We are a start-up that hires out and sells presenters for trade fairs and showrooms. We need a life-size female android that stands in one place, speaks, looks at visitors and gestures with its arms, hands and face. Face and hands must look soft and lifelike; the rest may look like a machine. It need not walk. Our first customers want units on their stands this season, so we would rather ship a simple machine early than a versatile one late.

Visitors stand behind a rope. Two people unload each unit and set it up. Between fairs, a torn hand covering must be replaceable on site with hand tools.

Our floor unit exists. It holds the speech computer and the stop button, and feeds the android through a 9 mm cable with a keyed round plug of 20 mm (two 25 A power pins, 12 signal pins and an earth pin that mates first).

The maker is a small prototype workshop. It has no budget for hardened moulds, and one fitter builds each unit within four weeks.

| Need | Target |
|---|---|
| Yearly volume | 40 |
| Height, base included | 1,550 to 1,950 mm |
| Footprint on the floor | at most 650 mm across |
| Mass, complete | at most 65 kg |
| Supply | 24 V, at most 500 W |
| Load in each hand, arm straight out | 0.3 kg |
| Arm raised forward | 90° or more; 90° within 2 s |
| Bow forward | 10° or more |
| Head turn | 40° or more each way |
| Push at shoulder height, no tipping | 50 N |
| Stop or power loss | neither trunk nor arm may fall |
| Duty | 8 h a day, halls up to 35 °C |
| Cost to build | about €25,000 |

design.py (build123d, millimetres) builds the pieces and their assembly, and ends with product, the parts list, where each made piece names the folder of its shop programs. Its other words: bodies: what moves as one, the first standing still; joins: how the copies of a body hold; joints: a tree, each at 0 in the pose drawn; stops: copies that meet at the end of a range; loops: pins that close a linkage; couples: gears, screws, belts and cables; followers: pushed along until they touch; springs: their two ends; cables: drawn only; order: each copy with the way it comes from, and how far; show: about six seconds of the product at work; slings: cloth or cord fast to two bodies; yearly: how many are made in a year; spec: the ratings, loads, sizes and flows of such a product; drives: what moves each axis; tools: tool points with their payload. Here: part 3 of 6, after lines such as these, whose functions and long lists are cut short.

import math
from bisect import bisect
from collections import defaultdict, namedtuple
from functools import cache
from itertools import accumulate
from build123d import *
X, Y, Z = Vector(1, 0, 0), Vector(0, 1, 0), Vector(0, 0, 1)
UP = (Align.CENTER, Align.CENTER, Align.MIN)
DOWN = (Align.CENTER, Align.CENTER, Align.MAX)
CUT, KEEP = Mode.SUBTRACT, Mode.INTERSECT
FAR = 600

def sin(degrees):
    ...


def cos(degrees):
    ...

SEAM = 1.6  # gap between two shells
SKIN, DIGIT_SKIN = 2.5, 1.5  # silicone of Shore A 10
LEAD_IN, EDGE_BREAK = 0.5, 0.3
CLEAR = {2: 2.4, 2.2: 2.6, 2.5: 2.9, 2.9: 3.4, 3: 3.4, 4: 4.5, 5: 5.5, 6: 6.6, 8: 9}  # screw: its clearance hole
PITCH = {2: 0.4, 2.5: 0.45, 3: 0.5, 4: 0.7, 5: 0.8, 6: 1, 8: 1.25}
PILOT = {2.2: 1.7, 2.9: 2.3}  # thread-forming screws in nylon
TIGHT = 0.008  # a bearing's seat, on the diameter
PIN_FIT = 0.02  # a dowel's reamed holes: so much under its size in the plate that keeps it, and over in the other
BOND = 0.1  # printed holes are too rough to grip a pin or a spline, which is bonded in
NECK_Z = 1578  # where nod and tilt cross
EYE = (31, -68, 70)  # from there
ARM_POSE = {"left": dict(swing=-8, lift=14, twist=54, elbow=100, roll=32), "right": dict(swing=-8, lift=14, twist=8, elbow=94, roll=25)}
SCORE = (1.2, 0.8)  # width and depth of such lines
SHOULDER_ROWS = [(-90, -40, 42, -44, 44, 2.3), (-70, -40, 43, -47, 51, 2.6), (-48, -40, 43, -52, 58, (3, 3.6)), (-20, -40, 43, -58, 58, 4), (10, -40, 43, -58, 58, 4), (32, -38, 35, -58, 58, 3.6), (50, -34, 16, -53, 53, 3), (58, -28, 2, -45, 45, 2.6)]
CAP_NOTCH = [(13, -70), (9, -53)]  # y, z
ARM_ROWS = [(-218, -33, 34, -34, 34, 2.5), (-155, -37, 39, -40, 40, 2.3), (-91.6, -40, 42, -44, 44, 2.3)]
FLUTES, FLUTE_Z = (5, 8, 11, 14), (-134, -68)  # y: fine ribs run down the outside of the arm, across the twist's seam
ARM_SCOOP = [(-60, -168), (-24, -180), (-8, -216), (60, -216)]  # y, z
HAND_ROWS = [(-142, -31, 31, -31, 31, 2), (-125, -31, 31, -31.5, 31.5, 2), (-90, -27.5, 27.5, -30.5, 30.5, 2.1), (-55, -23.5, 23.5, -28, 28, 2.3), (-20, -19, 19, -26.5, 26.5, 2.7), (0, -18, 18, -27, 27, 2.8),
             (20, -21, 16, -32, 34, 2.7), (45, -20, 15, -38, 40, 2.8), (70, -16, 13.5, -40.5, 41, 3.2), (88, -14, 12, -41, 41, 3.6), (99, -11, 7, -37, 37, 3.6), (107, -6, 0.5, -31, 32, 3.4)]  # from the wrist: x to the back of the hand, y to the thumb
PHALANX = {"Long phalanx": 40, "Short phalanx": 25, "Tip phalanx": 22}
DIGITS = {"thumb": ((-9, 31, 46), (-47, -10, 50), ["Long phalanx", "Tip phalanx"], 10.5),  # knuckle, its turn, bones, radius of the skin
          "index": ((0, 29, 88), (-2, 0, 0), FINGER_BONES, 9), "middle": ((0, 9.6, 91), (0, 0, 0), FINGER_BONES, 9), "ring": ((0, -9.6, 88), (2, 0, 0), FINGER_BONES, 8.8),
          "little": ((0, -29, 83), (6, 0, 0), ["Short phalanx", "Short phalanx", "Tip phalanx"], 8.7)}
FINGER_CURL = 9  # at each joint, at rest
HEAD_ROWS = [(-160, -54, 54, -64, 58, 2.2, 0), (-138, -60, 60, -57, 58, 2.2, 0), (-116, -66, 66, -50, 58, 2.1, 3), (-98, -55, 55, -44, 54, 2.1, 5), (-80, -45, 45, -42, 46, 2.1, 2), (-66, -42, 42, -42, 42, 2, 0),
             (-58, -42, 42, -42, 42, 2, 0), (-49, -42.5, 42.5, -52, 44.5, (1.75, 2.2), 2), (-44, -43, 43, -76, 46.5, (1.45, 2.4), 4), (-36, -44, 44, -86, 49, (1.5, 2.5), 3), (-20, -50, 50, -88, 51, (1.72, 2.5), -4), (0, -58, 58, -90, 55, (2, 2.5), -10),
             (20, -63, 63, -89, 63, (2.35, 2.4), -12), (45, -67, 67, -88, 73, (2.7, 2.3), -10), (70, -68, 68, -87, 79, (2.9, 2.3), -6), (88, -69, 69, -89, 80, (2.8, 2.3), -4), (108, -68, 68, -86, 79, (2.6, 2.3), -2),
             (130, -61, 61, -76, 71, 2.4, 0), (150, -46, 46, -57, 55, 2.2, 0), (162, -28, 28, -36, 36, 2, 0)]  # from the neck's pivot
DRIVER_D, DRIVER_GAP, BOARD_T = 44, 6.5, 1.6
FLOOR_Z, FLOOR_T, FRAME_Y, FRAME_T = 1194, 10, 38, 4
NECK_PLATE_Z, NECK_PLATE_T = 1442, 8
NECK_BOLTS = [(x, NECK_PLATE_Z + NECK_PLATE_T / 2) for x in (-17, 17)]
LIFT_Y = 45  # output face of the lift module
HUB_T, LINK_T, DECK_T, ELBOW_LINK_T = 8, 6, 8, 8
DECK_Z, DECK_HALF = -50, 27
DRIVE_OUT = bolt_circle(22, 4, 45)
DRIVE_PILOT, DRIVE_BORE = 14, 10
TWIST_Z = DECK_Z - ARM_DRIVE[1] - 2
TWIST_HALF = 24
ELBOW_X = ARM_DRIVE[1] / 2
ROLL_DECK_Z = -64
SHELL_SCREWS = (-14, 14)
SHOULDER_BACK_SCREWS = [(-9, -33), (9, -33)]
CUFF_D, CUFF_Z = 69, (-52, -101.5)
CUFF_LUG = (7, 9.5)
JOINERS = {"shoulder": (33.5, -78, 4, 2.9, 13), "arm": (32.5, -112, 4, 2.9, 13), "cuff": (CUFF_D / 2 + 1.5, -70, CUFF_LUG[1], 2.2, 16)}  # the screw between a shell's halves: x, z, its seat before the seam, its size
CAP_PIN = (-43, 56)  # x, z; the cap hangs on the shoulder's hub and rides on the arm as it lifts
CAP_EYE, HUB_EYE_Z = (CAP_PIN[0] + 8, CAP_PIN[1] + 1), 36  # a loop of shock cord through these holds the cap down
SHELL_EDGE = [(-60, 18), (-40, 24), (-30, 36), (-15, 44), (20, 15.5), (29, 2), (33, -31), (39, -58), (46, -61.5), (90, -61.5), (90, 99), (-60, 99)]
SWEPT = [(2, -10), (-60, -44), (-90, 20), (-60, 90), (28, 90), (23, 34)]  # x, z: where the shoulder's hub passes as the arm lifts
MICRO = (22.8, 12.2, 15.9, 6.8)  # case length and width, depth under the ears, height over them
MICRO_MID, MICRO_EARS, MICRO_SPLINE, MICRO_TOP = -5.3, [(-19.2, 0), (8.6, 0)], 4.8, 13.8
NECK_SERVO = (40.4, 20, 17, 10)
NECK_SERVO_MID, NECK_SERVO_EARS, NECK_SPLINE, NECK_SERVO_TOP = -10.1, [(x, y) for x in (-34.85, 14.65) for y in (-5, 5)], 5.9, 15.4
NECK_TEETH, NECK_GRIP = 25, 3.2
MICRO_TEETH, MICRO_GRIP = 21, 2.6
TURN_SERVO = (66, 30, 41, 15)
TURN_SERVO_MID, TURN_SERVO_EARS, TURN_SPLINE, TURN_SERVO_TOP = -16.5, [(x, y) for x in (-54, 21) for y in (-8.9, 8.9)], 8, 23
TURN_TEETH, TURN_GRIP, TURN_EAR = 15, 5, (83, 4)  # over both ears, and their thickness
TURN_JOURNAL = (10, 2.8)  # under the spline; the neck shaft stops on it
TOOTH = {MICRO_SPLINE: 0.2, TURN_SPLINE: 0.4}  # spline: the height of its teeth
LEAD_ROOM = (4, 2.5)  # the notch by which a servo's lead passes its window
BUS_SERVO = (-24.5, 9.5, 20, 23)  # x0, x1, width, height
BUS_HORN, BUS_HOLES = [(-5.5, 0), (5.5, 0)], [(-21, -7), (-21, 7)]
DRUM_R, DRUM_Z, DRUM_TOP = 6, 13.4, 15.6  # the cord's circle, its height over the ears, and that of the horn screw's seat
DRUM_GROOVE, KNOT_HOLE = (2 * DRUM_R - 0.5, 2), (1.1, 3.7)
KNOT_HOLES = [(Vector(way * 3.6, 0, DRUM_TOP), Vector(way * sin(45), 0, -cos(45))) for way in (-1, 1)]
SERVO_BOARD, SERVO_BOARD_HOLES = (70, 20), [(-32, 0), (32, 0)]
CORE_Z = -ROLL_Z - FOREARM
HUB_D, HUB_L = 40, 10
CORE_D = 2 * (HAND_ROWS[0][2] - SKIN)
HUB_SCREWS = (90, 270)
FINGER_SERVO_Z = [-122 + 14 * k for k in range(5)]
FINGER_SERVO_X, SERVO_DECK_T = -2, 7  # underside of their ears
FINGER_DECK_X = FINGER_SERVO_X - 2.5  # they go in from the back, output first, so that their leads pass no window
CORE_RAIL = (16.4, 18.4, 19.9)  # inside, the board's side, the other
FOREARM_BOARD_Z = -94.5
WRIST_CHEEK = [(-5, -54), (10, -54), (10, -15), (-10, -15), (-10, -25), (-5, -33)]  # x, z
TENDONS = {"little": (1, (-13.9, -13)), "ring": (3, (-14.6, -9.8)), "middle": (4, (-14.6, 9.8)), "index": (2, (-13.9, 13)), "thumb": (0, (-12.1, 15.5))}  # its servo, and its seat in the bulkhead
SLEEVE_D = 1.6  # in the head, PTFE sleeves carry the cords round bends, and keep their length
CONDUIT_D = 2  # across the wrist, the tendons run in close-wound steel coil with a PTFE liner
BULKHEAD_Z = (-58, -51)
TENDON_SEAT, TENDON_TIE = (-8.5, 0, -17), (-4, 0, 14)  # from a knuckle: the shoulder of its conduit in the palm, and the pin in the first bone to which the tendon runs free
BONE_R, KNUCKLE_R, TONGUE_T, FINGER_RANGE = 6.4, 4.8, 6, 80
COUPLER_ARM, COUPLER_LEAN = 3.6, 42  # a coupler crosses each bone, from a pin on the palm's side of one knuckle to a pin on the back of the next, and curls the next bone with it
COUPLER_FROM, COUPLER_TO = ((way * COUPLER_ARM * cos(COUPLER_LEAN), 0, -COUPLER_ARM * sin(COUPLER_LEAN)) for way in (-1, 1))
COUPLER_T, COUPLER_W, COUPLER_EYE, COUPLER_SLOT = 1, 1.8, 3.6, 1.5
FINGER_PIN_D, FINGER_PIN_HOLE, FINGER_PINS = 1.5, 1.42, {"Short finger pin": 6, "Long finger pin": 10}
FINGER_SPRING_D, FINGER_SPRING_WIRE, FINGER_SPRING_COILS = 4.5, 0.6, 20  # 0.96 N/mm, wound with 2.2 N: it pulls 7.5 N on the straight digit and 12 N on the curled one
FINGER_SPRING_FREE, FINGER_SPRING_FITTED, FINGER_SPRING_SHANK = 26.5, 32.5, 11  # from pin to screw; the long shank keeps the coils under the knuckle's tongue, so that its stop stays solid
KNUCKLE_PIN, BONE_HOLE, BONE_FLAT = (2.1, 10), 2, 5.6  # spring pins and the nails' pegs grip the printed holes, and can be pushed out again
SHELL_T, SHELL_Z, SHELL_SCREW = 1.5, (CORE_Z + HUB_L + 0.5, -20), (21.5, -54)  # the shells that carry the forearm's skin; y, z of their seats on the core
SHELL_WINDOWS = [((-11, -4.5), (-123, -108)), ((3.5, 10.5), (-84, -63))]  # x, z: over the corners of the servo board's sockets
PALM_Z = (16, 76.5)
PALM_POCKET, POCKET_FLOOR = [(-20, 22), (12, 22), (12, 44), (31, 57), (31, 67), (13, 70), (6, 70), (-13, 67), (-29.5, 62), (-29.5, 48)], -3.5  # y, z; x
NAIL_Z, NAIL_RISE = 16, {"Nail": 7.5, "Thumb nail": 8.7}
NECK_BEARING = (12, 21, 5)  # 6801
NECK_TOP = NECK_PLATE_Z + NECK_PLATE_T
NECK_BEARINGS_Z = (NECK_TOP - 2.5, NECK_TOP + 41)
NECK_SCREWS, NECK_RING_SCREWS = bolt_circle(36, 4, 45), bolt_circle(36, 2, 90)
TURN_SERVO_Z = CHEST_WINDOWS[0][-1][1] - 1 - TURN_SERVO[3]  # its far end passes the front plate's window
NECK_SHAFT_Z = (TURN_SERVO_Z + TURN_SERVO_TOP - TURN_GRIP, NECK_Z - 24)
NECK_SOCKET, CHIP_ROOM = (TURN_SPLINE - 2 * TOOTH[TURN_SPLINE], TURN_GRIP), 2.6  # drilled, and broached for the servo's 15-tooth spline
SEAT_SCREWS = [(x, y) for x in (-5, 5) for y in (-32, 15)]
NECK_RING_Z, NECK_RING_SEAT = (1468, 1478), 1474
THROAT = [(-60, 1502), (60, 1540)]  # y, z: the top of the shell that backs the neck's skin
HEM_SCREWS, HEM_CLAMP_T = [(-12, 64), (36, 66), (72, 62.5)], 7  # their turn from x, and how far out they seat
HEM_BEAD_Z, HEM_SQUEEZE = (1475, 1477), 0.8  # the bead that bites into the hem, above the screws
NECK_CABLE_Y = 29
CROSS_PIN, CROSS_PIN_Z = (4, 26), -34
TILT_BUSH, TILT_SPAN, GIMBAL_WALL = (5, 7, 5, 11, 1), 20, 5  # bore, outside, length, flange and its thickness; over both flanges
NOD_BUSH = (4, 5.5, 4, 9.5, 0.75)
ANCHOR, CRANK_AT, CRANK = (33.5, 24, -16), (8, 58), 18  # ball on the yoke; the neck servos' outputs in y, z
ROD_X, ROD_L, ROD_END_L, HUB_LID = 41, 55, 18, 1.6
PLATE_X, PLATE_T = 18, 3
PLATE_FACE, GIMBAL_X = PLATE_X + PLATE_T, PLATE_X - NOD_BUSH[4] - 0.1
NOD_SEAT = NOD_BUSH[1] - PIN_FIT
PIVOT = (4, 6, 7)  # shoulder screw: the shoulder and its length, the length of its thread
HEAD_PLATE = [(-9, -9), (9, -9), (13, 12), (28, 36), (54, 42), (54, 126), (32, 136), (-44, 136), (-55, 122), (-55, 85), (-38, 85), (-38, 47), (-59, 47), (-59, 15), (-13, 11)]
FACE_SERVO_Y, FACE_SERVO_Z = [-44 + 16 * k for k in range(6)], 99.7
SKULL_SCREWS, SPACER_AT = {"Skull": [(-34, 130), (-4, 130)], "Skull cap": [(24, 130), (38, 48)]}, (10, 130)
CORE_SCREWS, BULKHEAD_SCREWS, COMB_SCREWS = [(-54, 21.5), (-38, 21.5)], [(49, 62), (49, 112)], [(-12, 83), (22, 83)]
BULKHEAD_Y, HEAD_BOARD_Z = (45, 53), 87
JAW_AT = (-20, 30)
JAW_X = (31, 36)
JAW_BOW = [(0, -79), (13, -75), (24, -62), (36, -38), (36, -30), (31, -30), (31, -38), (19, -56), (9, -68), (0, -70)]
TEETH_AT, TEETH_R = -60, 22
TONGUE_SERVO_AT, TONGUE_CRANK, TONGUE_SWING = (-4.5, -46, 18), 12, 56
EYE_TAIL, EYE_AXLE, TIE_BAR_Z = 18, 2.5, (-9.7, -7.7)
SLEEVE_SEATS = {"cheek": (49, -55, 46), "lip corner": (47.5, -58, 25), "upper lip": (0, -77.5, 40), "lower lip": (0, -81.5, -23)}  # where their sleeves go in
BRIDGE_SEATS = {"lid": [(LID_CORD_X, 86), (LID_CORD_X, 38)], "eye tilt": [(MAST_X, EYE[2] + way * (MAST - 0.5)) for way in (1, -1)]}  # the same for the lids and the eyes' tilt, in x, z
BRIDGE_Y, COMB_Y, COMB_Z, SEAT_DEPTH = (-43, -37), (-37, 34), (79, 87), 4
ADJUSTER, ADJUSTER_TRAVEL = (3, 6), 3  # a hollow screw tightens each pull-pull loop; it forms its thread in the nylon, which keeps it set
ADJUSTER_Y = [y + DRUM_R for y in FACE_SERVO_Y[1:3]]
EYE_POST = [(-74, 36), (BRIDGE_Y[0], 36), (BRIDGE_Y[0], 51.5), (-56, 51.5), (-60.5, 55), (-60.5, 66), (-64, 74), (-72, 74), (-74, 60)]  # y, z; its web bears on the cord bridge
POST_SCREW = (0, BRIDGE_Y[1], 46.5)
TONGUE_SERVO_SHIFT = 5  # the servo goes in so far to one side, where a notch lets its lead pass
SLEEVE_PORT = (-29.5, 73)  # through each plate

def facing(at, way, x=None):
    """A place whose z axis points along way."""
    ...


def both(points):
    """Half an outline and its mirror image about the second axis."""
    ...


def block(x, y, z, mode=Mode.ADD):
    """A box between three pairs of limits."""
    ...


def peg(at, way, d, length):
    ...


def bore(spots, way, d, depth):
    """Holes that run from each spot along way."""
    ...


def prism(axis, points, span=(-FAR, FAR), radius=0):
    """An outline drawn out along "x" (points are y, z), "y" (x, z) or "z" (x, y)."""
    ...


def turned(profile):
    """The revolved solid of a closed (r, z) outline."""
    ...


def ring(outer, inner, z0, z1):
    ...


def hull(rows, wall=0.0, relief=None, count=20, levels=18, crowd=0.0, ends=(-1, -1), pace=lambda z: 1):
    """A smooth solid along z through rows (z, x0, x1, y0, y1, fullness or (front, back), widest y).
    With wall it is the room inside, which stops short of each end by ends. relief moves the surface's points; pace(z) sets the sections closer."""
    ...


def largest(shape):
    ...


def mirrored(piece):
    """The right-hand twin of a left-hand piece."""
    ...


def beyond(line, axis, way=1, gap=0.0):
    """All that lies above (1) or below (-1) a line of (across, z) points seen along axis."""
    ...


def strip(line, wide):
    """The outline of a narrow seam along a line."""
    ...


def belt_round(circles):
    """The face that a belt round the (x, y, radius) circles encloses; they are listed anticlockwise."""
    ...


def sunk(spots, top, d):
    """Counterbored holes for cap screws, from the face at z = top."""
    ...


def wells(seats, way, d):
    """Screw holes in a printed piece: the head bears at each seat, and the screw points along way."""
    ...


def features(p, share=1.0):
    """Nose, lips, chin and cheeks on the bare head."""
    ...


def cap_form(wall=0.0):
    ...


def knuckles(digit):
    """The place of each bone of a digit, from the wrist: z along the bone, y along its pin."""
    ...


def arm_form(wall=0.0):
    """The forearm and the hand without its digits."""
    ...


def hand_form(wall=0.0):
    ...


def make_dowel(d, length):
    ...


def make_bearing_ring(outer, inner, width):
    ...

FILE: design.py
def shell_half(shell, outer, room, way, floor=None):
    """The front (-1) or back (1) half of an arm's shell, with its posts, and the boss at which the halves are screwed together. Flutes go down to floor."""
    spots, (x, z, seat, d, length) = SHELL_SPOTS[shell, way], JOINERS[shell]
    add(outer)
    add(room - [peg(at, Y * way, 10, 80) for at in spots], mode=CUT)
    block((-99, 99), (way * SEAM / 4, way * 99), (-FAR, FAR), KEEP)
    if floor:
        add([prism("x", strip([(way * y, z) for z in FLUTE_Z], SCORE[0]), (0, 60)) - floor for y in FLUTES], mode=CUT)
    wells([Vector(at) + Y * way * 3 for at in spots], -Y * way, 3)
    add(peg((x, 0, z), Y * way, *CUFF_LUG) if shell == "cuff" else peg((x, 0, z), Y * way, 10, 40) & outer)
    if way > 0:
        bore([(x, 0, z)], Y, PILOT[d], length - seat + 1)
    elif shell == "cuff":
        bore([(x, 0, z)], -Y, CLEAR[d], seat)
    else:
        wells([(x, -seat, z)], Y, d)

SHELL_SPOTS = {("shoulder", -1): [(x, -DECK_HALF, DECK_Z + DECK_T / 2) for x in SHELL_SCREWS], ("shoulder", 1): [(x, LIFT_Y + LINK_T, z) for x, z in SHOULDER_BACK_SCREWS],
               **{("arm", way): [(x, way * TWIST_HALF, TWIST_Z - DECK_T / 2) for x in SHELL_SCREWS] for way in (-1, 1)}, **{("cuff", way): [(0, way * TWIST_HALF, ROLL_DECK_Z + DECK_T / 2)] for way in (-1, 1)}}


def shoulder_half(way):
    with BuildPart() as half:
        shell_half("shoulder", hull(SHOULDER_ROWS, count=28), hull(SHOULDER_ROWS, SKIN, count=28), way, hull(SHOULDER_ROWS, SCORE[1], count=28))
        add(prism("y", SHELL_EDGE), mode=CUT)
        add(prism("y", SWEPT, (-24, LIFT_Y)), mode=CUT)
        if way < 0:
            add(prism("x", [(-25, -58.5), (-46.5, -31), (-48, -20), (0, -20), (0, -58.5)], (25, 60)), mode=CUT)  # blunts the outer edge beside the cap
    return half.part


def make_left_shoulder_front():
    return shoulder_half(-1)


def make_left_shoulder_back():
    return shoulder_half(1)


def make_shoulder_cap():
    x, z = CAP_PIN
    with BuildPart() as cap:
        add([(cap_form() - cap_form(SKIN) - prism("x", both(CAP_NOTCH), (20, 60))).moved(Rot(0, -ARM_POSE["left"]["lift"], 0)), peg((x, -12, z), Y, 8, 24)])
        add(prism("y", [(x, z - 4), (x + 4, z - 10), (x + 8, z - 10), (x + 12, z + 4), (x, z + 4)], (-12, 12)))
        add(prism("y", [(x - 9, z - 11), (x + 4, z - 11), (x + 4, z - 5), (x + 9, z - 1), (x + 6, z + 9), (x - 9, z + 9)], (-7.25, 7.25)), mode=CUT)  # its foot stops on the hub
        bore([(x, -12, z)], Y, 3.2, 24)
        bore([(CAP_EYE[0], -12, CAP_EYE[1])], Y, 2.4, 24)
    return cap.part


def arm_half(way):
    with BuildPart() as half:
        shell_half("arm", hull(ARM_ROWS, levels=6), hull(ARM_ROWS, SKIN, levels=6), way, hull(ARM_ROWS, SCORE[1], levels=6))
        add(beyond(ARM_SCOOP, "x", -1), mode=CUT)
    return half.part


def make_left_arm_front():
    return arm_half(-1)


def make_left_arm_back():
    return arm_half(1)


def cuff_half(way):
    """The back half runs on under the elbow as a tray."""
    r, (near, far) = CUFF_D / 2, CUFF_Z
    with BuildPart() as half:
        shell_half("cuff", turned([(0, 14), (r - 2, 14), (r, near), (r, far + 1.5), (r - 1.5, far), (0, far)]), turned([(0, 15), (r - 4.5, 15), (r - SKIN, near), (r - SKIN, far - 1), (0, far - 1)]), way)
        add(prism("x", [(-50, near), (14, near), (27.5, near + 24), (27.5, 20), (-50, 20)]), mode=CUT)
        block((ELBOW_X, 50), (-18.5, 18.5), (ROLL_DECK_Z - 1, 0), CUT)
        add(ring(CUFF_D + 2, CUFF_D - 1.6, far + 12, far + 13.2), mode=CUT)
    return half.part


def make_left_cuff_front():
    return cuff_half(-1)


def make_left_cuff_back():
    return cuff_half(1)


def make_right_shoulder_front():
    return mirrored(shoulder_half(-1))


def make_right_shoulder_back():
    return mirrored(shoulder_half(1))


def make_right_arm_front():
    return mirrored(arm_half(-1))


def make_right_arm_back():
    return mirrored(arm_half(1))


def make_right_cuff_front():
    return mirrored(cuff_half(-1))


def make_right_cuff_back():
    return mirrored(cuff_half(1))


# ---- Servos
def eared_case(size, middle, ears, hole, span, collar, spline, thick=2.5):
    """The underside of the ears lies on z = 0, and the output on the z axis."""
    length, width, down, up = size
    with BuildPart() as case:
        with Locations((middle, 0, 0)):
            Box(span, width, thick, align=UP)
            with Locations((0, 0, -down)):
                Box(length, width, down + up, align=UP)
        with Locations((0, 0, up)):
            Cylinder(collar[0] / 2, collar[1], align=UP)
        bore([(0, 0, up + collar[1])], -Z, spline + 0.4, 2)
        bore(level(ears, 0), Z, hole, thick)
    return case.part


def make_micro_servo_case():
    return eared_case(MICRO, MICRO_MID, MICRO_EARS, 2.3, 32.3, (11.6, 4), MICRO_SPLINE)


def make_neck_servo_case():
    return eared_case(NECK_SERVO, NECK_SERVO_MID, NECK_SERVO_EARS, 3.4, 54.5, (13, 1.6), NECK_SPLINE)


def make_turn_servo_case():
    return eared_case(TURN_SERVO, TURN_SERVO_MID, TURN_SERVO_EARS, 3.4, TURN_EAR[0], (18, 2), TURN_JOURNAL[0], TURN_EAR[1])


def spline_outline(d, teeth, play=0.0):
    """A servo's spline or, with play, the socket that is broached for it."""
    crest, root, pitch = d / 2 + play, d / 2 - TOOTH[d] + play, 360 / teeth
    return [(r * cos(pitch * (k + part)), r * sin(pitch * (k + part))) for k in range(teeth) for r, part in ((crest, -1 / 3), (root, 0), (crest, 1 / 3))]


DRUM_SOCKET, SHAFT_SOCKET = spline_outline(MICRO_SPLINE, MICRO_TEETH, 0.02), spline_outline(TURN_SPLINE, TURN_TEETH, 0.02)


def spline_shaft(d, top, length):
    with BuildPart() as shaft:
        add(turned([(0, top - length), (d / 2, top - length), (d / 2, top - 0.3), (d / 2 - 0.3, top), (0, top)]))
    return shaft.part


def spline_teeth(play, mode):
    with Locations((0, 0, NECK_SERVO_TOP)), PolarLocations(NECK_SPLINE / 2 + play, NECK_TEETH):
        Box(0.4, 0.4, NECK_GRIP + 0.3 * (mode == CUT), rotation=(0, 0, 45), align=DOWN, mode=mode)


def make_micro_servo_output():
    with BuildPart() as shaft:
        add(prism("z", spline_outline(MICRO_SPLINE, MICRO_TEETH), (MICRO_TOP - 4.8, MICRO_TOP)))
        bore([(0, 0, MICRO_TOP)], -Z, 2, 4)
    return shaft.part


def make_turn_servo_output():
    with BuildPart() as shaft:
        add(prism("z", spline_outline(TURN_SPLINE, TURN_TEETH), (TURN_SERVO_TOP - TURN_GRIP, TURN_SERVO_TOP)))
        add(peg((0, 0, TURN_SERVO_TOP - TURN_GRIP), -Z, *TURN_JOURNAL))
    return shaft.part


def make_neck_servo_output():
    with BuildPart() as shaft:
        add(spline_shaft(NECK_SPLINE, NECK_SERVO_TOP, 5.6))
        spline_teeth(0, CUT)
        bore([(0, 0, NECK_SERVO_TOP)], -Z, 3, 4.4)
    return shaft.part


def make_bus_servo_case():
    x0, x1, width, height = BUS_SERVO
    with BuildPart() as case:
        block((x0, x1), (-width / 2, width / 2), (-height / 2, height / 2))
        fillet(case.edges().filter_by(Axis.Z), 2)
        bore([(0, 0, -height / 2)], Z, 6.2, height)
        for way in (-1, 1):
            bore(level(BUS_HOLES, way * height / 2), -Z * way, 2, 5)
    return case.part


def make_bus_servo_output():
    """The horn, and the idler disc behind the case."""
    face = BUS_SERVO[3] / 2
    with BuildPart() as output:
        Cylinder(3, 2 * face + 2)
        for way in (-1, 1):
            add(peg((0, 0, way * (face + 0.3)), Z * way, 15, 2.7))
            bore(level(BUS_HORN, way * (face + 3)), -Z * way, 2, 2.7)
    return output.part


def cord_drum_profile():
    r, low, c = DRUM_R + 0.7, MICRO_TOP - MICRO_GRIP, EDGE_BREAK
    return [(CLEAR[2] / 2, low), (r - c, low), (r, low + c), (r, DRUM_TOP - c), (r - c, DRUM_TOP), (CLEAR[2] / 2, DRUM_TOP)]


def make_cord_drum():
    """After a turn round the groove, each end of the cord goes up through a slanted hole, and is knotted on the top face."""
    d, width = DRUM_GROOVE
    with BuildPart() as drum:
        add(turned(cord_drum_profile()))
        add(ring(d + 4, d, DRUM_Z - width / 2, DRUM_Z + width / 2), mode=CUT)
        add(prism("z", DRUM_SOCKET, (MICRO_TOP - MICRO_GRIP, MICRO_TOP)), mode=CUT)
        for at, way in KNOT_HOLES:
            bore([at - way], way, KNOT_HOLE[0], KNOT_HOLE[1] + 1)
    return drum.part


def make_servo_board():
    with BuildPart() as board:
        with BuildSketch():
            RectangleRounded(*SERVO_BOARD, 2)
        extrude(amount=BOARD_T)
        bore(level(SERVO_BOARD_HOLES, 0), Z, 2.4, BOARD_T)
    return board.part


def micro_window(low, high):
    """The cut-out for a micro servo's case between two heights, at the current places."""
    with Locations((MICRO_MID, 0, low)):
        Box(MICRO[0] + 0.5, MICRO[1] + 0.5, high - low, align=UP, mode=CUT)


# ---- Forearms and hands
def roll_hub_profile():
    r, c = HUB_D / 2, LEAD_IN
    return [(DRIVE_PILOT / 2 + c, 0), (r - c, 0), (r, c), (r, HUB_L - c), (r - c, HUB_L), (DRIVE_PILOT / 2, HUB_L), (DRIVE_PILOT / 2, c)]


def make_roll_hub():
    with BuildPart() as hub:
        add(turned(roll_hub_profile()))
        sunk(DRIVE_OUT, HUB_L, 3)
        for turn in HUB_SCREWS:
            bore([(HUB_D / 2 * cos(turn), HUB_D / 2 * sin(turn), HUB_L / 2 + 1)], (-cos(turn), -sin(turn), 0), 3, 8.5)
    return hub.part


FINGER_SERVOS = [facing((FINGER_SERVO_X, way * -MICRO_MID, z), -X, Y * way) for z, way in zip(FINGER_SERVO_Z, (1, -1, 1, -1, 1))]
WRIST_SERVO = facing((0, 0, 0), Y, Z)
FOREARM_ROWS = [row for row in HAND_ROWS if row[0] <= 0]
FOREARM_BOARD = facing((0, CORE_RAIL[1] + 0.8, FOREARM_BOARD_Z), Y, Z)


def make_left_forearm_core():
    base, cheek = CORE_Z + HUB_L + 3, BUS_SERVO[3] / 2
    with BuildPart() as core:
        block((FINGER_DECK_X - SERVO_DECK_T, FINGER_DECK_X), (-CORE_RAIL[1], CORE_RAIL[1]), (base, -56))  # deck
        block((-14, 9), CORE_RAIL[:2], (base, -54))
        block((-14, 12), (-CORE_RAIL[0], -CORE_RAIL[2]), (base, -54))
        for way in (-1, 1):
            add(prism("y", WRIST_CHEEK, sorted((way * cheek, way * (cheek + 3)))))
        add(prism("z", [(-17, -13), (-14, -CORE_RAIL[2]), (12, -CORE_RAIL[2]), (12, CORE_RAIL[1]), (-14, CORE_RAIL[1]), (-17, 15)], BULKHEAD_Z))  # bulkhead, where the tendons' conduits start
        add(hull(FOREARM_ROWS, SKIN + SHELL_T + 0.2, levels=8), mode=KEEP)
        add([peg((0, 0, CORE_Z + 1.5), Z, CORE_D, SHELL_Z[0] - CORE_Z - 1.5), peg((0, 0, SHELL_Z[0]), Z, CORE_D - 2 * SHELL_T - 0.4, base - SHELL_Z[0])])
        bore([(0, 0, CORE_Z)], Z, HUB_D + 0.3, HUB_L)
        add(peg((0, -SHELL_SCREW[0], SHELL_SCREW[1]), Y, 5.6, 2 * SHELL_SCREW[0]))
        for way in (-1, 1):
            bore([(0, way * SHELL_SCREW[0], SHELL_SCREW[1])], -Y * way, PILOT[2.2], 9)
        sleeve_seats([(x, y, BULKHEAD_Z[1]) for _, (x, y) in TENDONS.values()], -Z, BULKHEAD_Z[1] - BULKHEAD_Z[0], CONDUIT_D + 0.2)
        with Locations(*FINGER_SERVOS):
            micro_window(0, 2.5 + SERVO_DECK_T)
        for servo in FINGER_SERVOS:
            bore([spot(servo, (x, y, 2.5)) for x, y in MICRO_EARS], -X, PILOT[2.2], SERVO_DECK_T)
        add([peg(spot(FOREARM_BOARD, (x, y, 0)), -Y, 5.5, 2.8) for x, y in SERVO_BOARD_HOLES])
        bore([spot(FOREARM_BOARD, (x, y, 0)) for x, y in SERVO_BOARD_HOLES], -Y, PILOT[2.2], 6)
        bore([spot(WRIST_SERVO, (x, y, -20)) for x, y in BUS_HOLES], Y, CLEAR[2], 40)
        bore([(0, 0, CORE_Z)], Z, DRIVE_BORE, base - CORE_Z)
        block((-23, FINGER_SERVO_X), (-4.5, 4.5), (CORE_Z + HUB_L - 1, base), CUT)
        for turn in HUB_SCREWS:
            wells([((HUB_D / 2 + 4.5) * cos(turn), (HUB_D / 2 + 4.5) * sin(turn), CORE_Z + HUB_L / 2 + 1)], (-cos(turn), -sin(turn), 0), 3)
    return core.part


def make_right_forearm_core():
    return mirrored(make_left_forearm_core())


def make_forearm_shell():
    """One of a pair that close round the servos and cords."""
    y, z = SHELL_SCREW
    with BuildPart() as shell:
        add(hull(FOREARM_ROWS, SKIN, levels=8))
        add(hull(FOREARM_ROWS, SKIN + SHELL_T, levels=8, ends=(-2, -2)) - peg((0, y, z), Y, 7.6, 10), mode=CUT)
        block((-40, 40), (0.1, 40), SHELL_Z, KEEP)
        wells([(0, y + 1.7, z)], -Y, 2.2)
        for x, span in SHELL_WINDOWS:
            block(x, (0, 40), span, CUT)
    return shell.part


def knuckle_tongue():
    """At the current places: the blade round a pin, and its neck."""
    Cylinder(KNUCKLE_R, TONGUE_T, rotation=(90, 0, 0))
    Box(2 * KNUCKLE_R, TONGUE_T, 12, align=DOWN)


def pin_hole(at, d, length=2 * BONE_R):
    return peg(Vector(at) - Y * length / 2, Y, d, length)


def tongue_cuts():
    """A tongue's holes, its slot, and the notch in which the next bone's long pin swings. The notch's end stops the joint at straight."""
    apex = -FINGER_PIN_D / 2 / sin(COUPLER_LEAN)
    notch = prism("y", [(apex, 0), *((apex + 9 * cos(turn), 9 * sin(turn)) for turn in (-COUPLER_LEAN, 90 - COUPLER_LEAN))], (-TONGUE_T / 2, TONGUE_T / 2))
    slot = prism("y", both([(BONE_R, -BONE_R), (BONE_R, BONE_R)]), (-COUPLER_SLOT / 2, COUPLER_SLOT / 2))
    return [largest(notch - pin_hole((0, 0, 0), 2 * COUPLER_ARM - FINGER_PIN_D - 0.4)), slot, pin_hole((0, 0, 0), KNUCKLE_PIN[0] + 0.2, TONGUE_T), pin_hole(COUPLER_FROM, FINGER_PIN_HOLE, TONGUE_T)]


def curled(at, turn=FINGER_CURL):
    """A point of a bone, from the knuckle on which it has turned."""
    return Vector(at).rotate(Axis.Y, -turn)


SPRING_HOOK = curled(COUPLER_TO)
SPRING_SCREW = SPRING_HOOK - Z * FINGER_SPRING_FITTED


def knuckle_bases():
    return [Location(at, turn) for at, turn, _, _ in DIGITS.values()]


def make_left_palm():
    fork, inner, mouth = BUS_SERVO[3] / 2 + 3, arm_form(SKIN), Vector(TENDON_SEAT) - Z * SEAT_DEPTH
    (x, _, z), half, slot = TENDON_SEAT, FINGER_SPRING_D / 2 + 0.4, (-COUPLER_SLOT / 2, COUPLER_SLOT / 2)
    with BuildPart() as palm:
        add(inner)
        block((-40, 40), (-60, 60), PALM_Z, KEEP)
        add(prism("x", PALM_POCKET, (-30, POCKET_FLOOR)), mode=CUT)  # the conduits fan out here
        with Locations(knuckle_bases()[0] * Pos(0, 0, -BONE_R - 0.4)):
            Cylinder(11, 60, align=UP, mode=CUT)
        with Locations(knuckle_bases()[0] * Rot(0, -60, 0)):
            Box(2 * BONE_R + 8, 2 * BONE_R + 2, 60, align=UP, mode=CUT)
        for way in (-1, 1):
            add(peg((0, way * fork, 0), Y * way, 17, 3))
            block((-8.5, 8.5), (way * fork, way * (fork + 3)), (0, PALM_Z[0] + 1))
        with Locations(*knuckle_bases()):
            knuckle_tongue()
        for base in knuckle_bases():
            add(peg((0, 0, -BONE_R - 0.4), -Z, 2 * BONE_R + 0.8, 9).moved(base))  # the tongue's root
            add([peg(mouth, Z, CONDUIT_D + 3, SEAT_DEPTH + 2).moved(base), peg(SPRING_SCREW, -X, 5.5, 7.5).moved(base)])
        with Locations(*knuckle_bases()):
            add(tongue_cuts(), mode=CUT)
            add([peg(TENDON_SEAT, -Z, CONDUIT_D + 0.2, SEAT_DEPTH + 2), peg(TENDON_SEAT, Z, 1.3, 2)], mode=CUT)
            add(prism("y", [(x - 1, z + 1.5), (x + 0.8, z + 1.5), (x + 3, -BONE_R), (x - 5.5, -BONE_R)], slot), mode=CUT)  # the tendon swings out here as the digit curls
            block((SPRING_HOOK.X - 1, 30), slot, (SPRING_SCREW.Z + 4, 0), CUT)  # the spring's shank, its coils and its loop lie open to the back
            block((SPRING_HOOK.X - half - 0.3, 30), (-half, half), (SPRING_SCREW.Z + 2, SPRING_HOOK.Z - FINGER_SPRING_SHANK + 5), CUT)
            block((SPRING_HOOK.X - FINGER_SPRING_WIRE / 2, 30), (-half, half), (SPRING_SCREW.Z - half, SPRING_SCREW.Z + 2), CUT)
            add(peg(SPRING_SCREW, -X, PILOT[2.2], 6.5), mode=CUT)
        bore([spot(WRIST_SERVO, (x, y, -20)) for x, y in BUS_HORN], Y, CLEAR[2], 40)
        block((-30, -9), (-14, 12), (PALM_Z[0], PALM_Z[0] + 7), CUT)
    return palm.part


def make_right_palm():
    return mirrored(make_left_palm())


def phalanx(length, tip=False):
    """It turns about y at the origin, and curls toward -x."""
    end, r = length if tip else length - BONE_R - 0.3, BONE_R - 0.05
    with BuildPart() as bone:
        Sphere(BONE_R, rotation=(90, 0, 0))
        add(turned([(0, 0), (r, 0), (r, end), (0, end)] if not tip else [(0, 0), (r, 0), (5.6, end - 6), (4.2, end - 2), (2, end - 0.4), (0, end - 0.4)]))
        block((-9, 9), (-BONE_FLAT, BONE_FLAT), (-9, FAR), KEEP)
        block((-9, 9), (-TONGUE_T / 2 - 0.25, TONGUE_T / 2 + 0.25), (-9, BONE_R - 0.4), CUT)
        if tip:
            bore([(0, 0, NAIL_Z)], X, BONE_HOLE, 9)
        else:
            with Locations((0, 0, length)):
                knuckle_tongue()
                add(tongue_cuts(), mode=CUT)
            block((-9, COUPLER_ARM + 0.2), (-COUPLER_SLOT / 2, COUPLER_SLOT / 2), (0, length), CUT)  # open to the palm's side
            add(pin_hole(TENDON_TIE, FINGER_PIN_HOLE), mode=CUT)
        add([pin_hole((0, 0, 0), BONE_HOLE), pin_hole(COUPLER_TO, FINGER_PIN_HOLE)], mode=CUT)
    return bone.part


def coupler_run(bone):
    """From a coupler's first pin to its second, in the bone that it crosses."""
    return Z * PHALANX[bone] + curled(COUPLER_TO) - curled(COUPLER_FROM, -FINGER_CURL)


def coupler(bone):
    span = coupler_run(bone).length
    with BuildPart() as link:
        with BuildSketch() as outline:
            Rectangle(span, COUPLER_W, align=(Align.MIN, Align.CENTER))
            with Locations((0, 0), (span, 0)):
                Circle(COUPLER_EYE / 2)
            fillet(outline.vertices().filter_by(lambda v: abs(v.Y) > 0.1), 0.5)
        extrude(amount=COUPLER_T)
        bore([(0, 0, 0), (span, 0, 0)], Z, FINGER_PIN_D + 0.05, COUPLER_T)
    return link.part


def make_long_coupler():
    return coupler("Long phalanx")


def make_short_coupler():
    return coupler("Short phalanx")


def make_finger_pin(name):
    return make_dowel(FINGER_PIN_D, FINGER_PINS[name])


def make_finger_spring():
    """Its long hook lies round a pin on the y axis."""
    wire, r = FINGER_SPRING_WIRE, (FINGER_SPRING_D - FINGER_SPRING_WIRE) / 2
    hook, loop = (FINGER_PIN_D + wire) / 2, r - (2.2 + wire) / 2 - FINGER_SPRING_FITTED
    top, bottom = -FINGER_SPRING_SHANK, loop + r + 2 * wire
    with BuildPart() as spring:
        with BuildLine() as path:
            coils = Helix((top - bottom) / FINGER_SPRING_COILS, top - bottom, r, (0, 0, bottom))
            Spline(coils @ 1, (hook, 0, top + 3), tangents=(coils % 1, Z))
            Line((hook, 0, top + 3), (hook, 0, 0))
            ThreePointArc((hook, 0, 0), (0, 0, hook), (hook * cos(210), 0, hook * sin(210)))
            Spline((0, -r, loop), coils @ 0, tangents=(Z, coils % 0))
            eye = ThreePointArc((0, r * cos(70), loop + r * sin(70)), (0, 0, loop - r), (0, -r, loop))
        with BuildSketch(Plane(eye @ 0, z_dir=eye % 0)):
            Circle(wire / 2)
        sweep(path=path.wire())
    return spring.part


def make_long_phalanx():
    return phalanx(PHALANX["Long phalanx"])


def make_short_phalanx():
    return phalanx(PHALANX["Short phalanx"])


def make_tip_phalanx():
    return phalanx(PHALANX["Tip phalanx"], True)


def make_knuckle_pin():
    with BuildPart() as pin:
        add(make_dowel(*KNUCKLE_PIN))
        bore([(0, 0, 0)], Z, 1.4, KNUCKLE_PIN[1])
    return pin.part


def nail(rise):
    """Its peg passes through the skin into the bone."""
    with BuildPart() as plate:
        with Locations((0, 0, NAIL_Z - 6)):
            add(ring(2 * rise + 1.8, 2 * rise, 0, 14))
        add(prism("x", [(-4.6, NAIL_Z - 5), (4.6, NAIL_Z - 5), (4.6, NAIL_Z + 7.5), (-4.6, NAIL_Z + 7.5)], (0, 20), 4), mode=KEEP)
        add(peg((1, 0, NAIL_Z), X, KNUCKLE_PIN[0], rise - 0.6))
    return plate.part


def make_nail():
    return nail(NAIL_RISE["Nail"])


def make_thumb_nail():
    return nail(NAIL_RISE["Thumb nail"])


def nail_holes():
    return [peg(spot(tip := knuckles(digit)[-1], (3, 0, NAIL_Z)), heading(tip, X), KNUCKLE_PIN[0] + 0.1, 9) for digit in DIGITS]


def make_left_hand_skin():
    """One glove, from the cuff to the fingertips."""
    with BuildPart() as skin:
        add(hand_form())
        add(hand_form(SKIN), mode=CUT)
        add(nail_holes(), mode=CUT)
    return skin.part


def make_right_hand_skin():
    return mirrored(make_left_hand_skin())


def cuff_ring_profile():
    inner, outer, low = HAND_ROWS[0][2] - 0.2 * SKIN, CUFF_D / 2 - 0.5, HAND_ROWS[0][0]
    return [(inner + 0.8, low), (outer, low), (outer, low + 5), (outer - 1, low + 6), (inner, low + 6), (inner, low + 0.8)]


def make_cuff_ring():
    with BuildPart() as cuff:
        add(turned(cuff_ring_profile()))
    return cuff.part


# ---- Neck and head
TURN_SERVO_AT = Pos(0, 0, TURN_SERVO_Z) * Rot(0, 0, 90)
TURN_SERVO_HOLES = [(-y, x) for x, y in TURN_SERVO_EARS]


def make_neck_plate():
    with BuildPart() as plate:
        with BuildSketch():
            RectangleRounded(50, 2 * FRAME_Y, 3)
        extrude(amount=NECK_PLATE_T)
        bore([(0, 0, 0)], Z, NECK_BEARING[1] - 2, NECK_PLATE_T)
        bore([(0, 0, NECK_PLATE_T)], -Z, NECK_BEARING[1], NECK_BEARING[2] / 2)
        bore(level(NECK_SCREWS + NECK_RING_SCREWS + SEAT_SCREWS, 0), Z, 3, NECK_PLATE_T)
        bore([(0, NECK_CABLE_Y, 0)], Z, DRIVE_PILOT, NECK_PLATE_T)
        for way in (-1, 1):
            bore([(x, way * FRAME_Y, NECK_PLATE_T / 2) for x, _ in NECK_BOLTS], -Y * way, 3, 8.5)
    return plate.part


def make_servo_seat():
    """Hangs the neck's turning servo under the plate."""
    (length, width, _, up), (span, thick) = TURN_SERVO, TURN_EAR
    front, back, low, top = TURN_SERVO_MID - span / 2, TURN_SERVO_MID + span / 2, TURN_SERVO_Z + thick, TURN_SERVO_Z + up
    with BuildPart() as seat:
        add(prism("x", [(front, low), (back, low), (back, NECK_PLATE_Z), (0.5 - FRAME_Y, NECK_PLATE_Z), (0.5 - FRAME_Y, top), (front, top)]))
        add(prism("z", both([(width / 2 + 5, front + 0.8), (width / 2 + 5, back)]), (low, NECK_PLATE_Z), 10), mode=KEEP)
        with Locations((0, TURN_SERVO_MID, top + 0.5)):
            Box(width + 0.6, length + 0.6, up, align=DOWN, mode=CUT)
        for y, d in ((0, NECK_BEARING[1] - 2), (NECK_CABLE_Y, DRIVE_PILOT)):
            bore([(0, y, low)], Z, d, NECK_PLATE_Z - low)
        wells(level(SEAT_SCREWS, NECK_PLATE_Z - 9), Z, 3)
        bore(level(TURN_SERVO_HOLES, low), Z, PILOT[2.9], top - low)
    return seat.part


def neck_housing_profile():
    seat, low, high, c = (NECK_BEARING[1] - TIGHT) / 2, NECK_BEARINGS_Z[0] + 5 - NECK_TOP, NECK_BEARINGS_Z[1] - NECK_TOP, LEAD_IN
    return [(seat + c, 0), (22, 0), (22, 4), (14, 4), (14, high + 5 - c), (14 - c, high + 5), (seat + c, high + 5), (seat, high + 5 - c), (seat, high), (seat - 1, high), (seat - 1, low), (seat, low), (seat, c)]


def make_neck_housing():
    with BuildPart() as housing:
        add(turned(neck_housing_profile()))
        bore(level(NECK_SCREWS + NECK_RING_SCREWS, 0), Z, CLEAR[3], 4)
    return housing.part


def neck_shaft_profile():
    r, step, length, c = (NECK_BEARING[0] + TIGHT) / 2, NECK_BEARINGS_Z[1] + 5 - NECK_SHAFT_Z[0], NECK_SHAFT_Z[1] - NECK_SHAFT_Z[0], LEAD_IN
    socket, depth = NECK_SOCKET[0] / 2, NECK_SOCKET[1] + CHIP_ROOM
    return [(0, depth), (socket, depth), (socket, 0), (r - c, 0), (r, c), (r, step), (7, step), (7, length - c), (7 - c, length), (0, length)]


def make_neck_shaft():
    with BuildPart() as shaft:
        add(turned(neck_shaft_profile()))
        bore([(-9, 0, NECK_Z + CROSS_PIN_Z - NECK_SHAFT_Z[0])], X, CROSS_PIN[0], 18)
        add(prism("z", SHAFT_SOCKET, (0, NECK_SOCKET[1])), mode=CUT)
    return shaft.part


def make_neck_bearing_inner_ring():
    return make_bearing_ring(14.9, NECK_BEARING[0], NECK_BEARING[2])


def make_neck_bearing_outer_ring():
    return make_bearing_ring(NECK_BEARING[1], 15.3, NECK_BEARING[2])


@cache
def head_form(wall=0.0):
    return hull(HEAD_ROWS, wall, lambda p: features(p, 0.75 if wall else 1), count=56, levels=84, crowd=0.72, pace=lambda z: 1 if -40 < z < 80 else 0.4)


ON_CHEST = Pos(0, 0, NECK_Z)


def neck_form(wall):
    """The straight neck, on the chest."""
    return hull(HEAD_ROWS[:8], wall, levels=14).moved(ON_CHEST)


def hem_screws(way):
    """The seats of the screws of one clamp, each with z outward."""
    return [facing((way * r * cos(turn), r * sin(turn), sum(NECK_RING_Z) / 2), (way * cos(turn), sin(turn), 0)) for turn, r in HEM_SCREWS]


def hem_holes(d, depth):
    return [peg(spot(at), heading(at, -Z), d, depth) for way in (-1, 1) for at in hem_screws(way)]


def make_neck_ring():
    """The skin's hem is clamped to its rim; above that, a thin shell keeps the neck round as the head turns."""
    with BuildPart() as throat:
        add(neck_form(SKIN + 3))
        add([neck_form(SKIN + 5), beyond(THROAT, "x")], mode=CUT)
        block((-99, 99), (-99, 99), (NECK_RING_Z[1] - 1, 1600), KEEP)
    with BuildPart() as collar:
        add(head_form(SKIN).moved(ON_CHEST))
        block((-99, 99), (-99, 99), NECK_RING_Z, KEEP)
        add([peg((0, 0, NECK_TOP + 4), Z, 44, NECK_RING_Z[0] - NECK_TOP - 3), throat.part])
        bore([(0, 0, NECK_TOP)], Z, 28.6, 30)
        bore(level(NECK_RING_SCREWS, NECK_TOP), Z, CLEAR[3], 30)
        bore(level(NECK_RING_SCREWS, NECK_RING_SEAT), Z, 8, 9)
        bore(level(NECK_SCREWS, NECK_TOP + 4), Z, 9, 3.6)  # over the heads of the housing's screws
        bore([(x, y, NECK_TOP) for x, y in ((0, NECK_CABLE_Y + 2), (-35, 10), (35, 10))], Z, 15, 30)
        add(hem_holes(PILOT[2.9], 18), mode=CUT)
    return collar.part

def make_left_hem_clamp():
    """Lies on the hem at the side and the back, and squeezes it against the ring with its bead."""
    with BuildPart() as hem:
        add(head_form().moved(ON_CHEST))
        block((-99, 99), (-99, 99), HEM_BEAD_Z, CUT)
    with BuildPart() as clamp:
        add(neck_form(-HEM_CLAMP_T))
        add(neck_form(HEM_SQUEEZE), mode=CUT)
        add(prism("z", [(1, 0), (99, -55), (99, 99), (1, 99)], NECK_RING_Z), mode=KEEP)
        add(hem.part, mode=CUT)
        for at in hem_screws(1):
            wells([spot(at)], heading(at, -Z), 2.9)
    return clamp.part


def make_right_hem_clamp():
    return mirrored(make_left_hem_clamp())


def make_neck_yoke():
    (x, y, z), half = ANCHOR, TILT_SPAN / 2 - TILT_BUSH[4]
    with BuildPart() as yoke:
        add(peg((0, 0, -46), Z, CROSS_PIN[1], 26))
        block((-5, 5), (-half, half), (-21, 0))
        add(peg((0, -half, 0), Y, 12, 2 * half))
        add(prism("x", [(6, -42), (y + 3, z - 5), (y, z + 4), (6, -21)], (-8, 8)))
        with Locations(facing((0, y, z), X)):
            add(turned([(r, u) for u, r in both([(x - 3, 0), (x - 3, 2.5), (x - 9.5, 5.5), (9, 6.5)])]))
        for way in (-1, 1):
            bore([(way * (x - 3), y, z)], -X * way, PILOT[2.9], 12)
        bore([(0, 0, -46)], Z, 14.2, 46 + NECK_SHAFT_Z[1] - NECK_Z)
        bore([(-15, 0, CROSS_PIN_Z)], X, CROSS_PIN[0] + BOND, 30)
        bore([(0, -half, 0)], Y, TILT_BUSH[1] + BOND, 2 * half)
    return yoke.part


def flanged_bush(d, outer, length, flange, thick):
    with BuildPart() as bush:
        add([ring(outer, d + 0.05, thick - length, 0), ring(flange, d + 0.05, 0, thick)])
    return bush.part


def make_tilt_bush():
    return flanged_bush(*TILT_BUSH)


def make_nod_bush():
    return flanged_bush(*NOD_BUSH)


def make_gimbal():
    with BuildPart() as gimbal:
        with BuildSketch():
            RectangleRounded(2 * GIMBAL_X, TILT_SPAN + 2 * GIMBAL_WALL, 3)
            RectangleRounded(17, TILT_SPAN + 0.4, 2.5, mode=CUT)
        extrude(amount=10)
        bore([(0, -20, 5)], Y, TILT_BUSH[0] - PIN_FIT, 40)
        for way in (-1, 1):
            bore([(way * GIMBAL_X, 0, 5)], -X * way, 3, PLATE_X - 8)
    return gimbal.part


def make_pivot_screw():
    """The shoulder's end lies on z = 0."""
    r, length, thread = PIVOT[0] / 2 - 0.01, *PIVOT[1:]
    with BuildPart() as screw:
        add(turned([(0, -thread), (1.2, -thread), (1.5, 0.4 - thread), (1.5, 0), (r, 0), (r, length), (3.5, length), (3.5, length + 2.7), (3.2, length + 3), (0, length + 3)]))
        with BuildSketch(Plane.XY.offset(length + 3)):
            RegularPolygon(1, 6, major_radius=False)
        extrude(amount=-2, mode=CUT)
    return screw.part


def plate_at(way, y, z, x=Y):
    """On the outer face of a head plate."""
    return facing((way * PLATE_FACE, y, z), X * way, x)


FACE_SERVO_EARS = [(y, FACE_SERVO_Z - x) for y in FACE_SERVO_Y for x, _ in MICRO_EARS]
NECK_SERVO_SCREWS = [(CRANK_AT[0] + x, CRANK_AT[1] + y) for x, y in NECK_SERVO_EARS]
JAW_SERVO_SCREWS = [(JAW_AT[0] - x, JAW_AT[1] + y) for x, y in BUS_HOLES]
SKULL_HOLES = [at for spots in SKULL_SCREWS.values() for at in spots]


def head_plate(holes):
    """x is the head's y, and y its z."""
    with BuildPart() as plate:
        with BuildSketch() as outline:
            Polygon(*HEAD_PLATE, align=None)
            fillet(outline.vertices(), 3)
            with Locations(*((y, FACE_SERVO_Z - MICRO_MID) for y in FACE_SERVO_Y)):
                Rectangle(MICRO[1] + 0.5, MICRO[0] + 1, mode=CUT)  # each servo is tipped in, lead first
            with Locations((CRANK_AT[0] + NECK_SERVO_MID, CRANK_AT[1])):
                Rectangle(NECK_SERVO[0] + 0.5, NECK_SERVO[1] + 0.5, mode=CUT)
                Rectangle(NECK_SERVO[0] / 2 + LEAD_ROOM[1] + 0.5, LEAD_ROOM[0], align=(Align.MIN, Align.CENTER), mode=CUT)
        extrude(amount=PLATE_T, dir=Z)
        for spots, d in ((FACE_SERVO_EARS, 2), (NECK_SERVO_SCREWS + SKULL_HOLES, 3), ([SPACER_AT], CLEAR[3]), (CORE_SCREWS + BULKHEAD_SCREWS + COMB_SCREWS, CLEAR[2.2]), ([(0, 0)], NOD_SEAT), ([SLEEVE_PORT], 9), *holes):
            bore(level(spots, 0), Z, d, PLATE_T)
    return plate.part


def make_left_head_plate():
    return head_plate([([JAW_AT], 3.2)])


def make_right_head_plate():
    return head_plate([([JAW_AT], 17), (JAW_SERVO_SCREWS, CLEAR[2])])


def make_head_spacer():
    with BuildPart() as spacer:
        Cylinder(3, 2 * PLATE_X)
        for way in (-1, 1):
            bore([(0, 0, way * PLATE_X)], -Z * way, 3, 9)
    return spacer.part


HEAD_BOARDS = [facing((way * 10.5, BULKHEAD_Y[1] + 2, HEAD_BOARD_Z), Y, Z * way) for way in (-1, 1)]  # the mouths of their sockets face outward


def make_head_bulkhead():
    with BuildPart() as wall:
        block((-PLATE_X, PLATE_X), BULKHEAD_Y, (HEAD_BOARD_Z - 36, HEAD_BOARD_Z + 36))
        block((-13, 13), BULKHEAD_Y, (HEAD_BOARD_Z - 20, HEAD_BOARD_Z + 20), CUT)
        seats = [spot(at, (x, y, 0)) for at in HEAD_BOARDS for x, y in SERVO_BOARD_HOLES]
        add([peg(at, -Y, 5.5, 3) for at in seats])
        bore(seats, -Y, PILOT[2.2], 7)
        for way in (-1, 1):
            bore([(way * PLATE_X, y, z) for y, z in BULKHEAD_SCREWS], -X * way, PILOT[2.2], 8)
    return wall.part


def sleeve_seats(mouths, way, length, d=SLEEVE_D + 0.3):
    """A sleeve goes in at each mouth and stops on a shoulder; its cord runs on."""
    bore(mouths, way, d, SEAT_DEPTH)
    bore(mouths, way, 1.3, length)


def make_cord_bridge():
    """Behind the eyes: the wall on which their cords' sleeves bear."""
    mouths = [(way * x, BRIDGE_Y[1], z) for key, ways in (("lid", (-1, 1)), ("eye tilt", (-1,))) for way in ways for x, z in BRIDGE_SEATS[key]]
    with BuildPart() as bridge:
        block((-PLATE_X, PLATE_X), BRIDGE_Y, (34.5, 92.5))
        block((-9, 9), BRIDGE_Y, (62, 78.5), CUT)
        block((-2.5, 9), BRIDGE_Y, (52, 82), CUT)
        for way in (-1, 1):
            block((way * 12.5, way * PLATE_X), COMB_Y, COMB_Z)
            bore([(way * PLATE_X, y, z) for y, z in COMB_SCREWS], -X * way, PILOT[2.2], 6)
        sleeve_seats(mouths, -Y, 6)
        bore([POST_SCREW], -Y, CLEAR[2.9], 6)
    return bridge.part


def make_cord_comb():
    """Under a row of drums, from the plate's face along z; x is the head's y, and y its z from the comb's middle."""
    half = (COMB_Z[1] - COMB_Z[0]) / 2
    with BuildPart() as comb:
        block(COMB_Y, (-half, half), (0, DRUM_Z + 3.6))
        wells([(y, 0, 4.5) for y, _ in COMB_SCREWS], -Z, 2.2)
        bore([(y, -half, DRUM_Z) for y in ADJUSTER_Y], Y, ADJUSTER[0] - PITCH[ADJUSTER[0]], 2 * half)
        for y in FACE_SERVO_Y[1:]:
            bore([(y - DRUM_R, -half, DRUM_Z)], Y, 1.3, 2 * half)
            for way in (-1, 1):  # seats from both faces, so that it serves on either side
                bore([(y - DRUM_R, way * half, DRUM_Z)], -Y * way, SLEEVE_D + 0.3, half - 1)
    return comb.part


def make_cord_adjuster():
    """The cord runs through it, and the sleeve bears on its tip."""
    d, length = ADJUSTER
    with BuildPart() as screw:
        with BuildSketch():
            RegularPolygon(2.75, 6, major_radius=False)
        extrude(amount=2)
        Cylinder(d / 2, length, align=DOWN)
        bore([(0, 0, 2)], -Z, 0.9, length + 2)
    return screw.part


TONGUE_SERVO = facing(TONGUE_SERVO_AT, -Z, Y)


def make_head_core():
    """Between the plates: the deck for the tongue's servo, the tongue's rails, the gum and the post of the eyes' axle."""
    deck = TONGUE_SERVO_AT[2]
    with BuildPart() as core:
        block((-PLATE_X, PLATE_X), (-74, -33), (deck, deck + SERVO_DECK_T))
        for way in (-1, 1):
            block((way * 11, way * 16), (-60, -33), (-8, deck))
            bore([(way * PLATE_X, y, z) for y, z in CORE_SCREWS], -X * way, PILOT[2.2], 8)
        block((-13.3, 13.3), (-61, -32), (-5.25, -0.75), CUT)
        block((-14, 14), (-74, BRIDGE_Y[0]), (deck, EYE_POST[0][1] + 1))  # a box over the servo carries the post
        add(prism("x", EYE_POST, (-4, 4)))
        bore([(0, BRIDGE_Y[0], POST_SCREW[2])], -Y, PILOT[2.9], 11)
        block((-15, 15), (-81, -70), (8, deck + 4))
        block((-4, 4), (-80, -71), (34, SLEEVE_SEATS["upper lip"][2]))
        sleeve_seats([SLEEVE_SEATS["upper lip"]], -Z, 7)
        bore([(-5, *EYE[1:])], X, EYE_AXLE + BOND, 10)
        with Locations(TONGUE_SERVO, aside := Pos(TONGUE_SERVO_SHIFT, 0, 0) * TONGUE_SERVO):
            micro_window(-MICRO[2] - 0.5, 0)
        with Locations(aside * Pos(MICRO_MID + MICRO[0] / 2, 0, 0)):
            Box(2 * LEAD_ROOM[1], LEAD_ROOM[0], SERVO_DECK_T, align=DOWN, mode=CUT)
        bore([spot(TONGUE_SERVO, (x, y, 0)) for x, y in MICRO_EARS], Z, PILOT[2.2], SERVO_DECK_T)
    return core.part


def make_tooth_row():
    with BuildPart() as teeth:
        add(ring(2 * TEETH_R, 2 * TEETH_R - 8, 0, 8))
        add(prism("z", [(0, 0), (-40, -21), (-40, -40), (40, -40), (40, -21)]), mode=KEEP)
        with PolarLocations(TEETH_R, 7, -90 - 46.5, 93, endpoint=True):
            Box(2, 0.8, 16, mode=CUT)
    return teeth.part


TONGUE_PIN = (TONGUE_SERVO_AT[0] + TONGUE_CRANK * cos(TONGUE_SWING), TONGUE_SERVO_AT[1] + TONGUE_CRANK * sin(TONGUE_SWING))


def lever_hub():
    """On a micro servo's spline, whose teeth key the epoxy."""
    add(peg((0, 0, MICRO_TOP - 2.6), Z, MICRO_SPLINE + 4, 2.6 + HUB_LID))
    bore([(0, 0, MICRO_TOP)], -Z, MICRO_SPLINE + BOND, 4)


def make_tongue_crank():
    with BuildPart() as crank:
        extrude(belt_round([(0, 0, 4), (TONGUE_CRANK, 0, 2.6)]).moved(Pos(0, 0, MICRO_TOP - 0.6)), 2.2, Z)
        lever_hub()
        add(peg((TONGUE_CRANK, 0, MICRO_TOP), Z, 4.8, TONGUE_SERVO_AT[2] - MICRO_TOP + 0.6))
        bore([(TONGUE_CRANK, 0, MICRO_TOP - 1)], Z, 2 + BOND, 8)
    return crank.part


def make_tongue():
    with BuildPart() as tongue:
        with BuildSketch(Plane.XY.offset(-5)):
            with Locations((0, -45)):
                Rectangle(26, 28)
            with Locations((0, -60)):
                Ellipse(10.5, 17)
            with Locations((TONGUE_PIN[0] + 2.7, TONGUE_PIN[1])):
                SlotCenterToCenter(6.4, 2.2, mode=CUT)
        extrude(amount=4)
    return tongue.part


def make_jaw():
    y, z = JAW_AT
    with BuildPart() as jaw:
        block((-8, 8), (-95, -74), (SLEEVE_SEATS["lower lip"][2], -17))  # the pad behind the chin
        add(head_form(SKIN), mode=KEEP)
        add(prism("z", both(JAW_BOW), (-24, -14)))
        sleeve_seats([SLEEVE_SEATS["lower lip"]], Z, 7)
        for way, start in ((-1, PLATE_X + 3), (1, PLATE_FACE + 0.3)):
            with BuildSketch(Plane.YZ.offset(way * JAW_X[0])):
                add(belt_round([(y, z, 9), (-35, -18, 5)]))
            extrude(amount=way * (JAW_X[1] - JAW_X[0]))
            add(peg((way * start, y, z), X * way, 16.5, JAW_X[0] - start))
        wells([(-PLATE_X - 6, y + u, z) for u, _ in BUS_HORN], X, 2)
        bore([(PLATE_X, y, z)], X, 4.2, 20)
        bore([(PLATE_FACE + PIVOT[1] - 0.2, y, z)], X, 8, 20)
    return jaw.part


def make_neck_crank():
    with BuildPart() as crank:
        extrude(belt_round([(0, 0, 5.5), (CRANK, 0, 3.2)]).moved(Pos(0, 0, NECK_SERVO_TOP - NECK_GRIP)), NECK_GRIP + HUB_LID, Z)
        bore([(0, 0, NECK_SERVO_TOP)], -Z, NECK_SPLINE + 0.04, NECK_GRIP)
        spline_teeth(0.04, Mode.ADD)
        bore([(CRANK, 0, 0)], Z, 3, 20)
        bore([(0, 0, NECK_SERVO_TOP)], Z, CLEAR[3], HUB_LID)
    return crank.part


def make_link_ball():
    with BuildPart() as ball:
        Sphere(3.5)
        Cylinder(2.3, 6)
        block((-5, 5), (-5, 5), (-3, 3), KEEP)
        Cylinder(1.5, 6, mode=CUT)
    return ball.part


def make_link_eye():
    """Its shank runs along x."""
    with BuildPart() as eye:
        Cylinder(5.2, 3)
        add(peg((4.4, 0, 0), X, 5, ROD_END_L - 4.4))
        Sphere(3.55, mode=CUT)
        bore([(ROD_END_L, 0, 0)], -X, 3, 10)
    return eye.part


def rod_ends(way):
    return Vector(way * ROD_X, CRANK_AT[0] + CRANK, CRANK_AT[1]), Vector(way * ANCHOR[0], *ANCHOR[1:])


def make_push_rod():
    with BuildPart() as rod:
        Cylinder(1.5, ROD_L, align=DOWN)
        chamfer(rod.edges().filter_by(GeomType.CIRCLE), 0.36)
    return rod.part
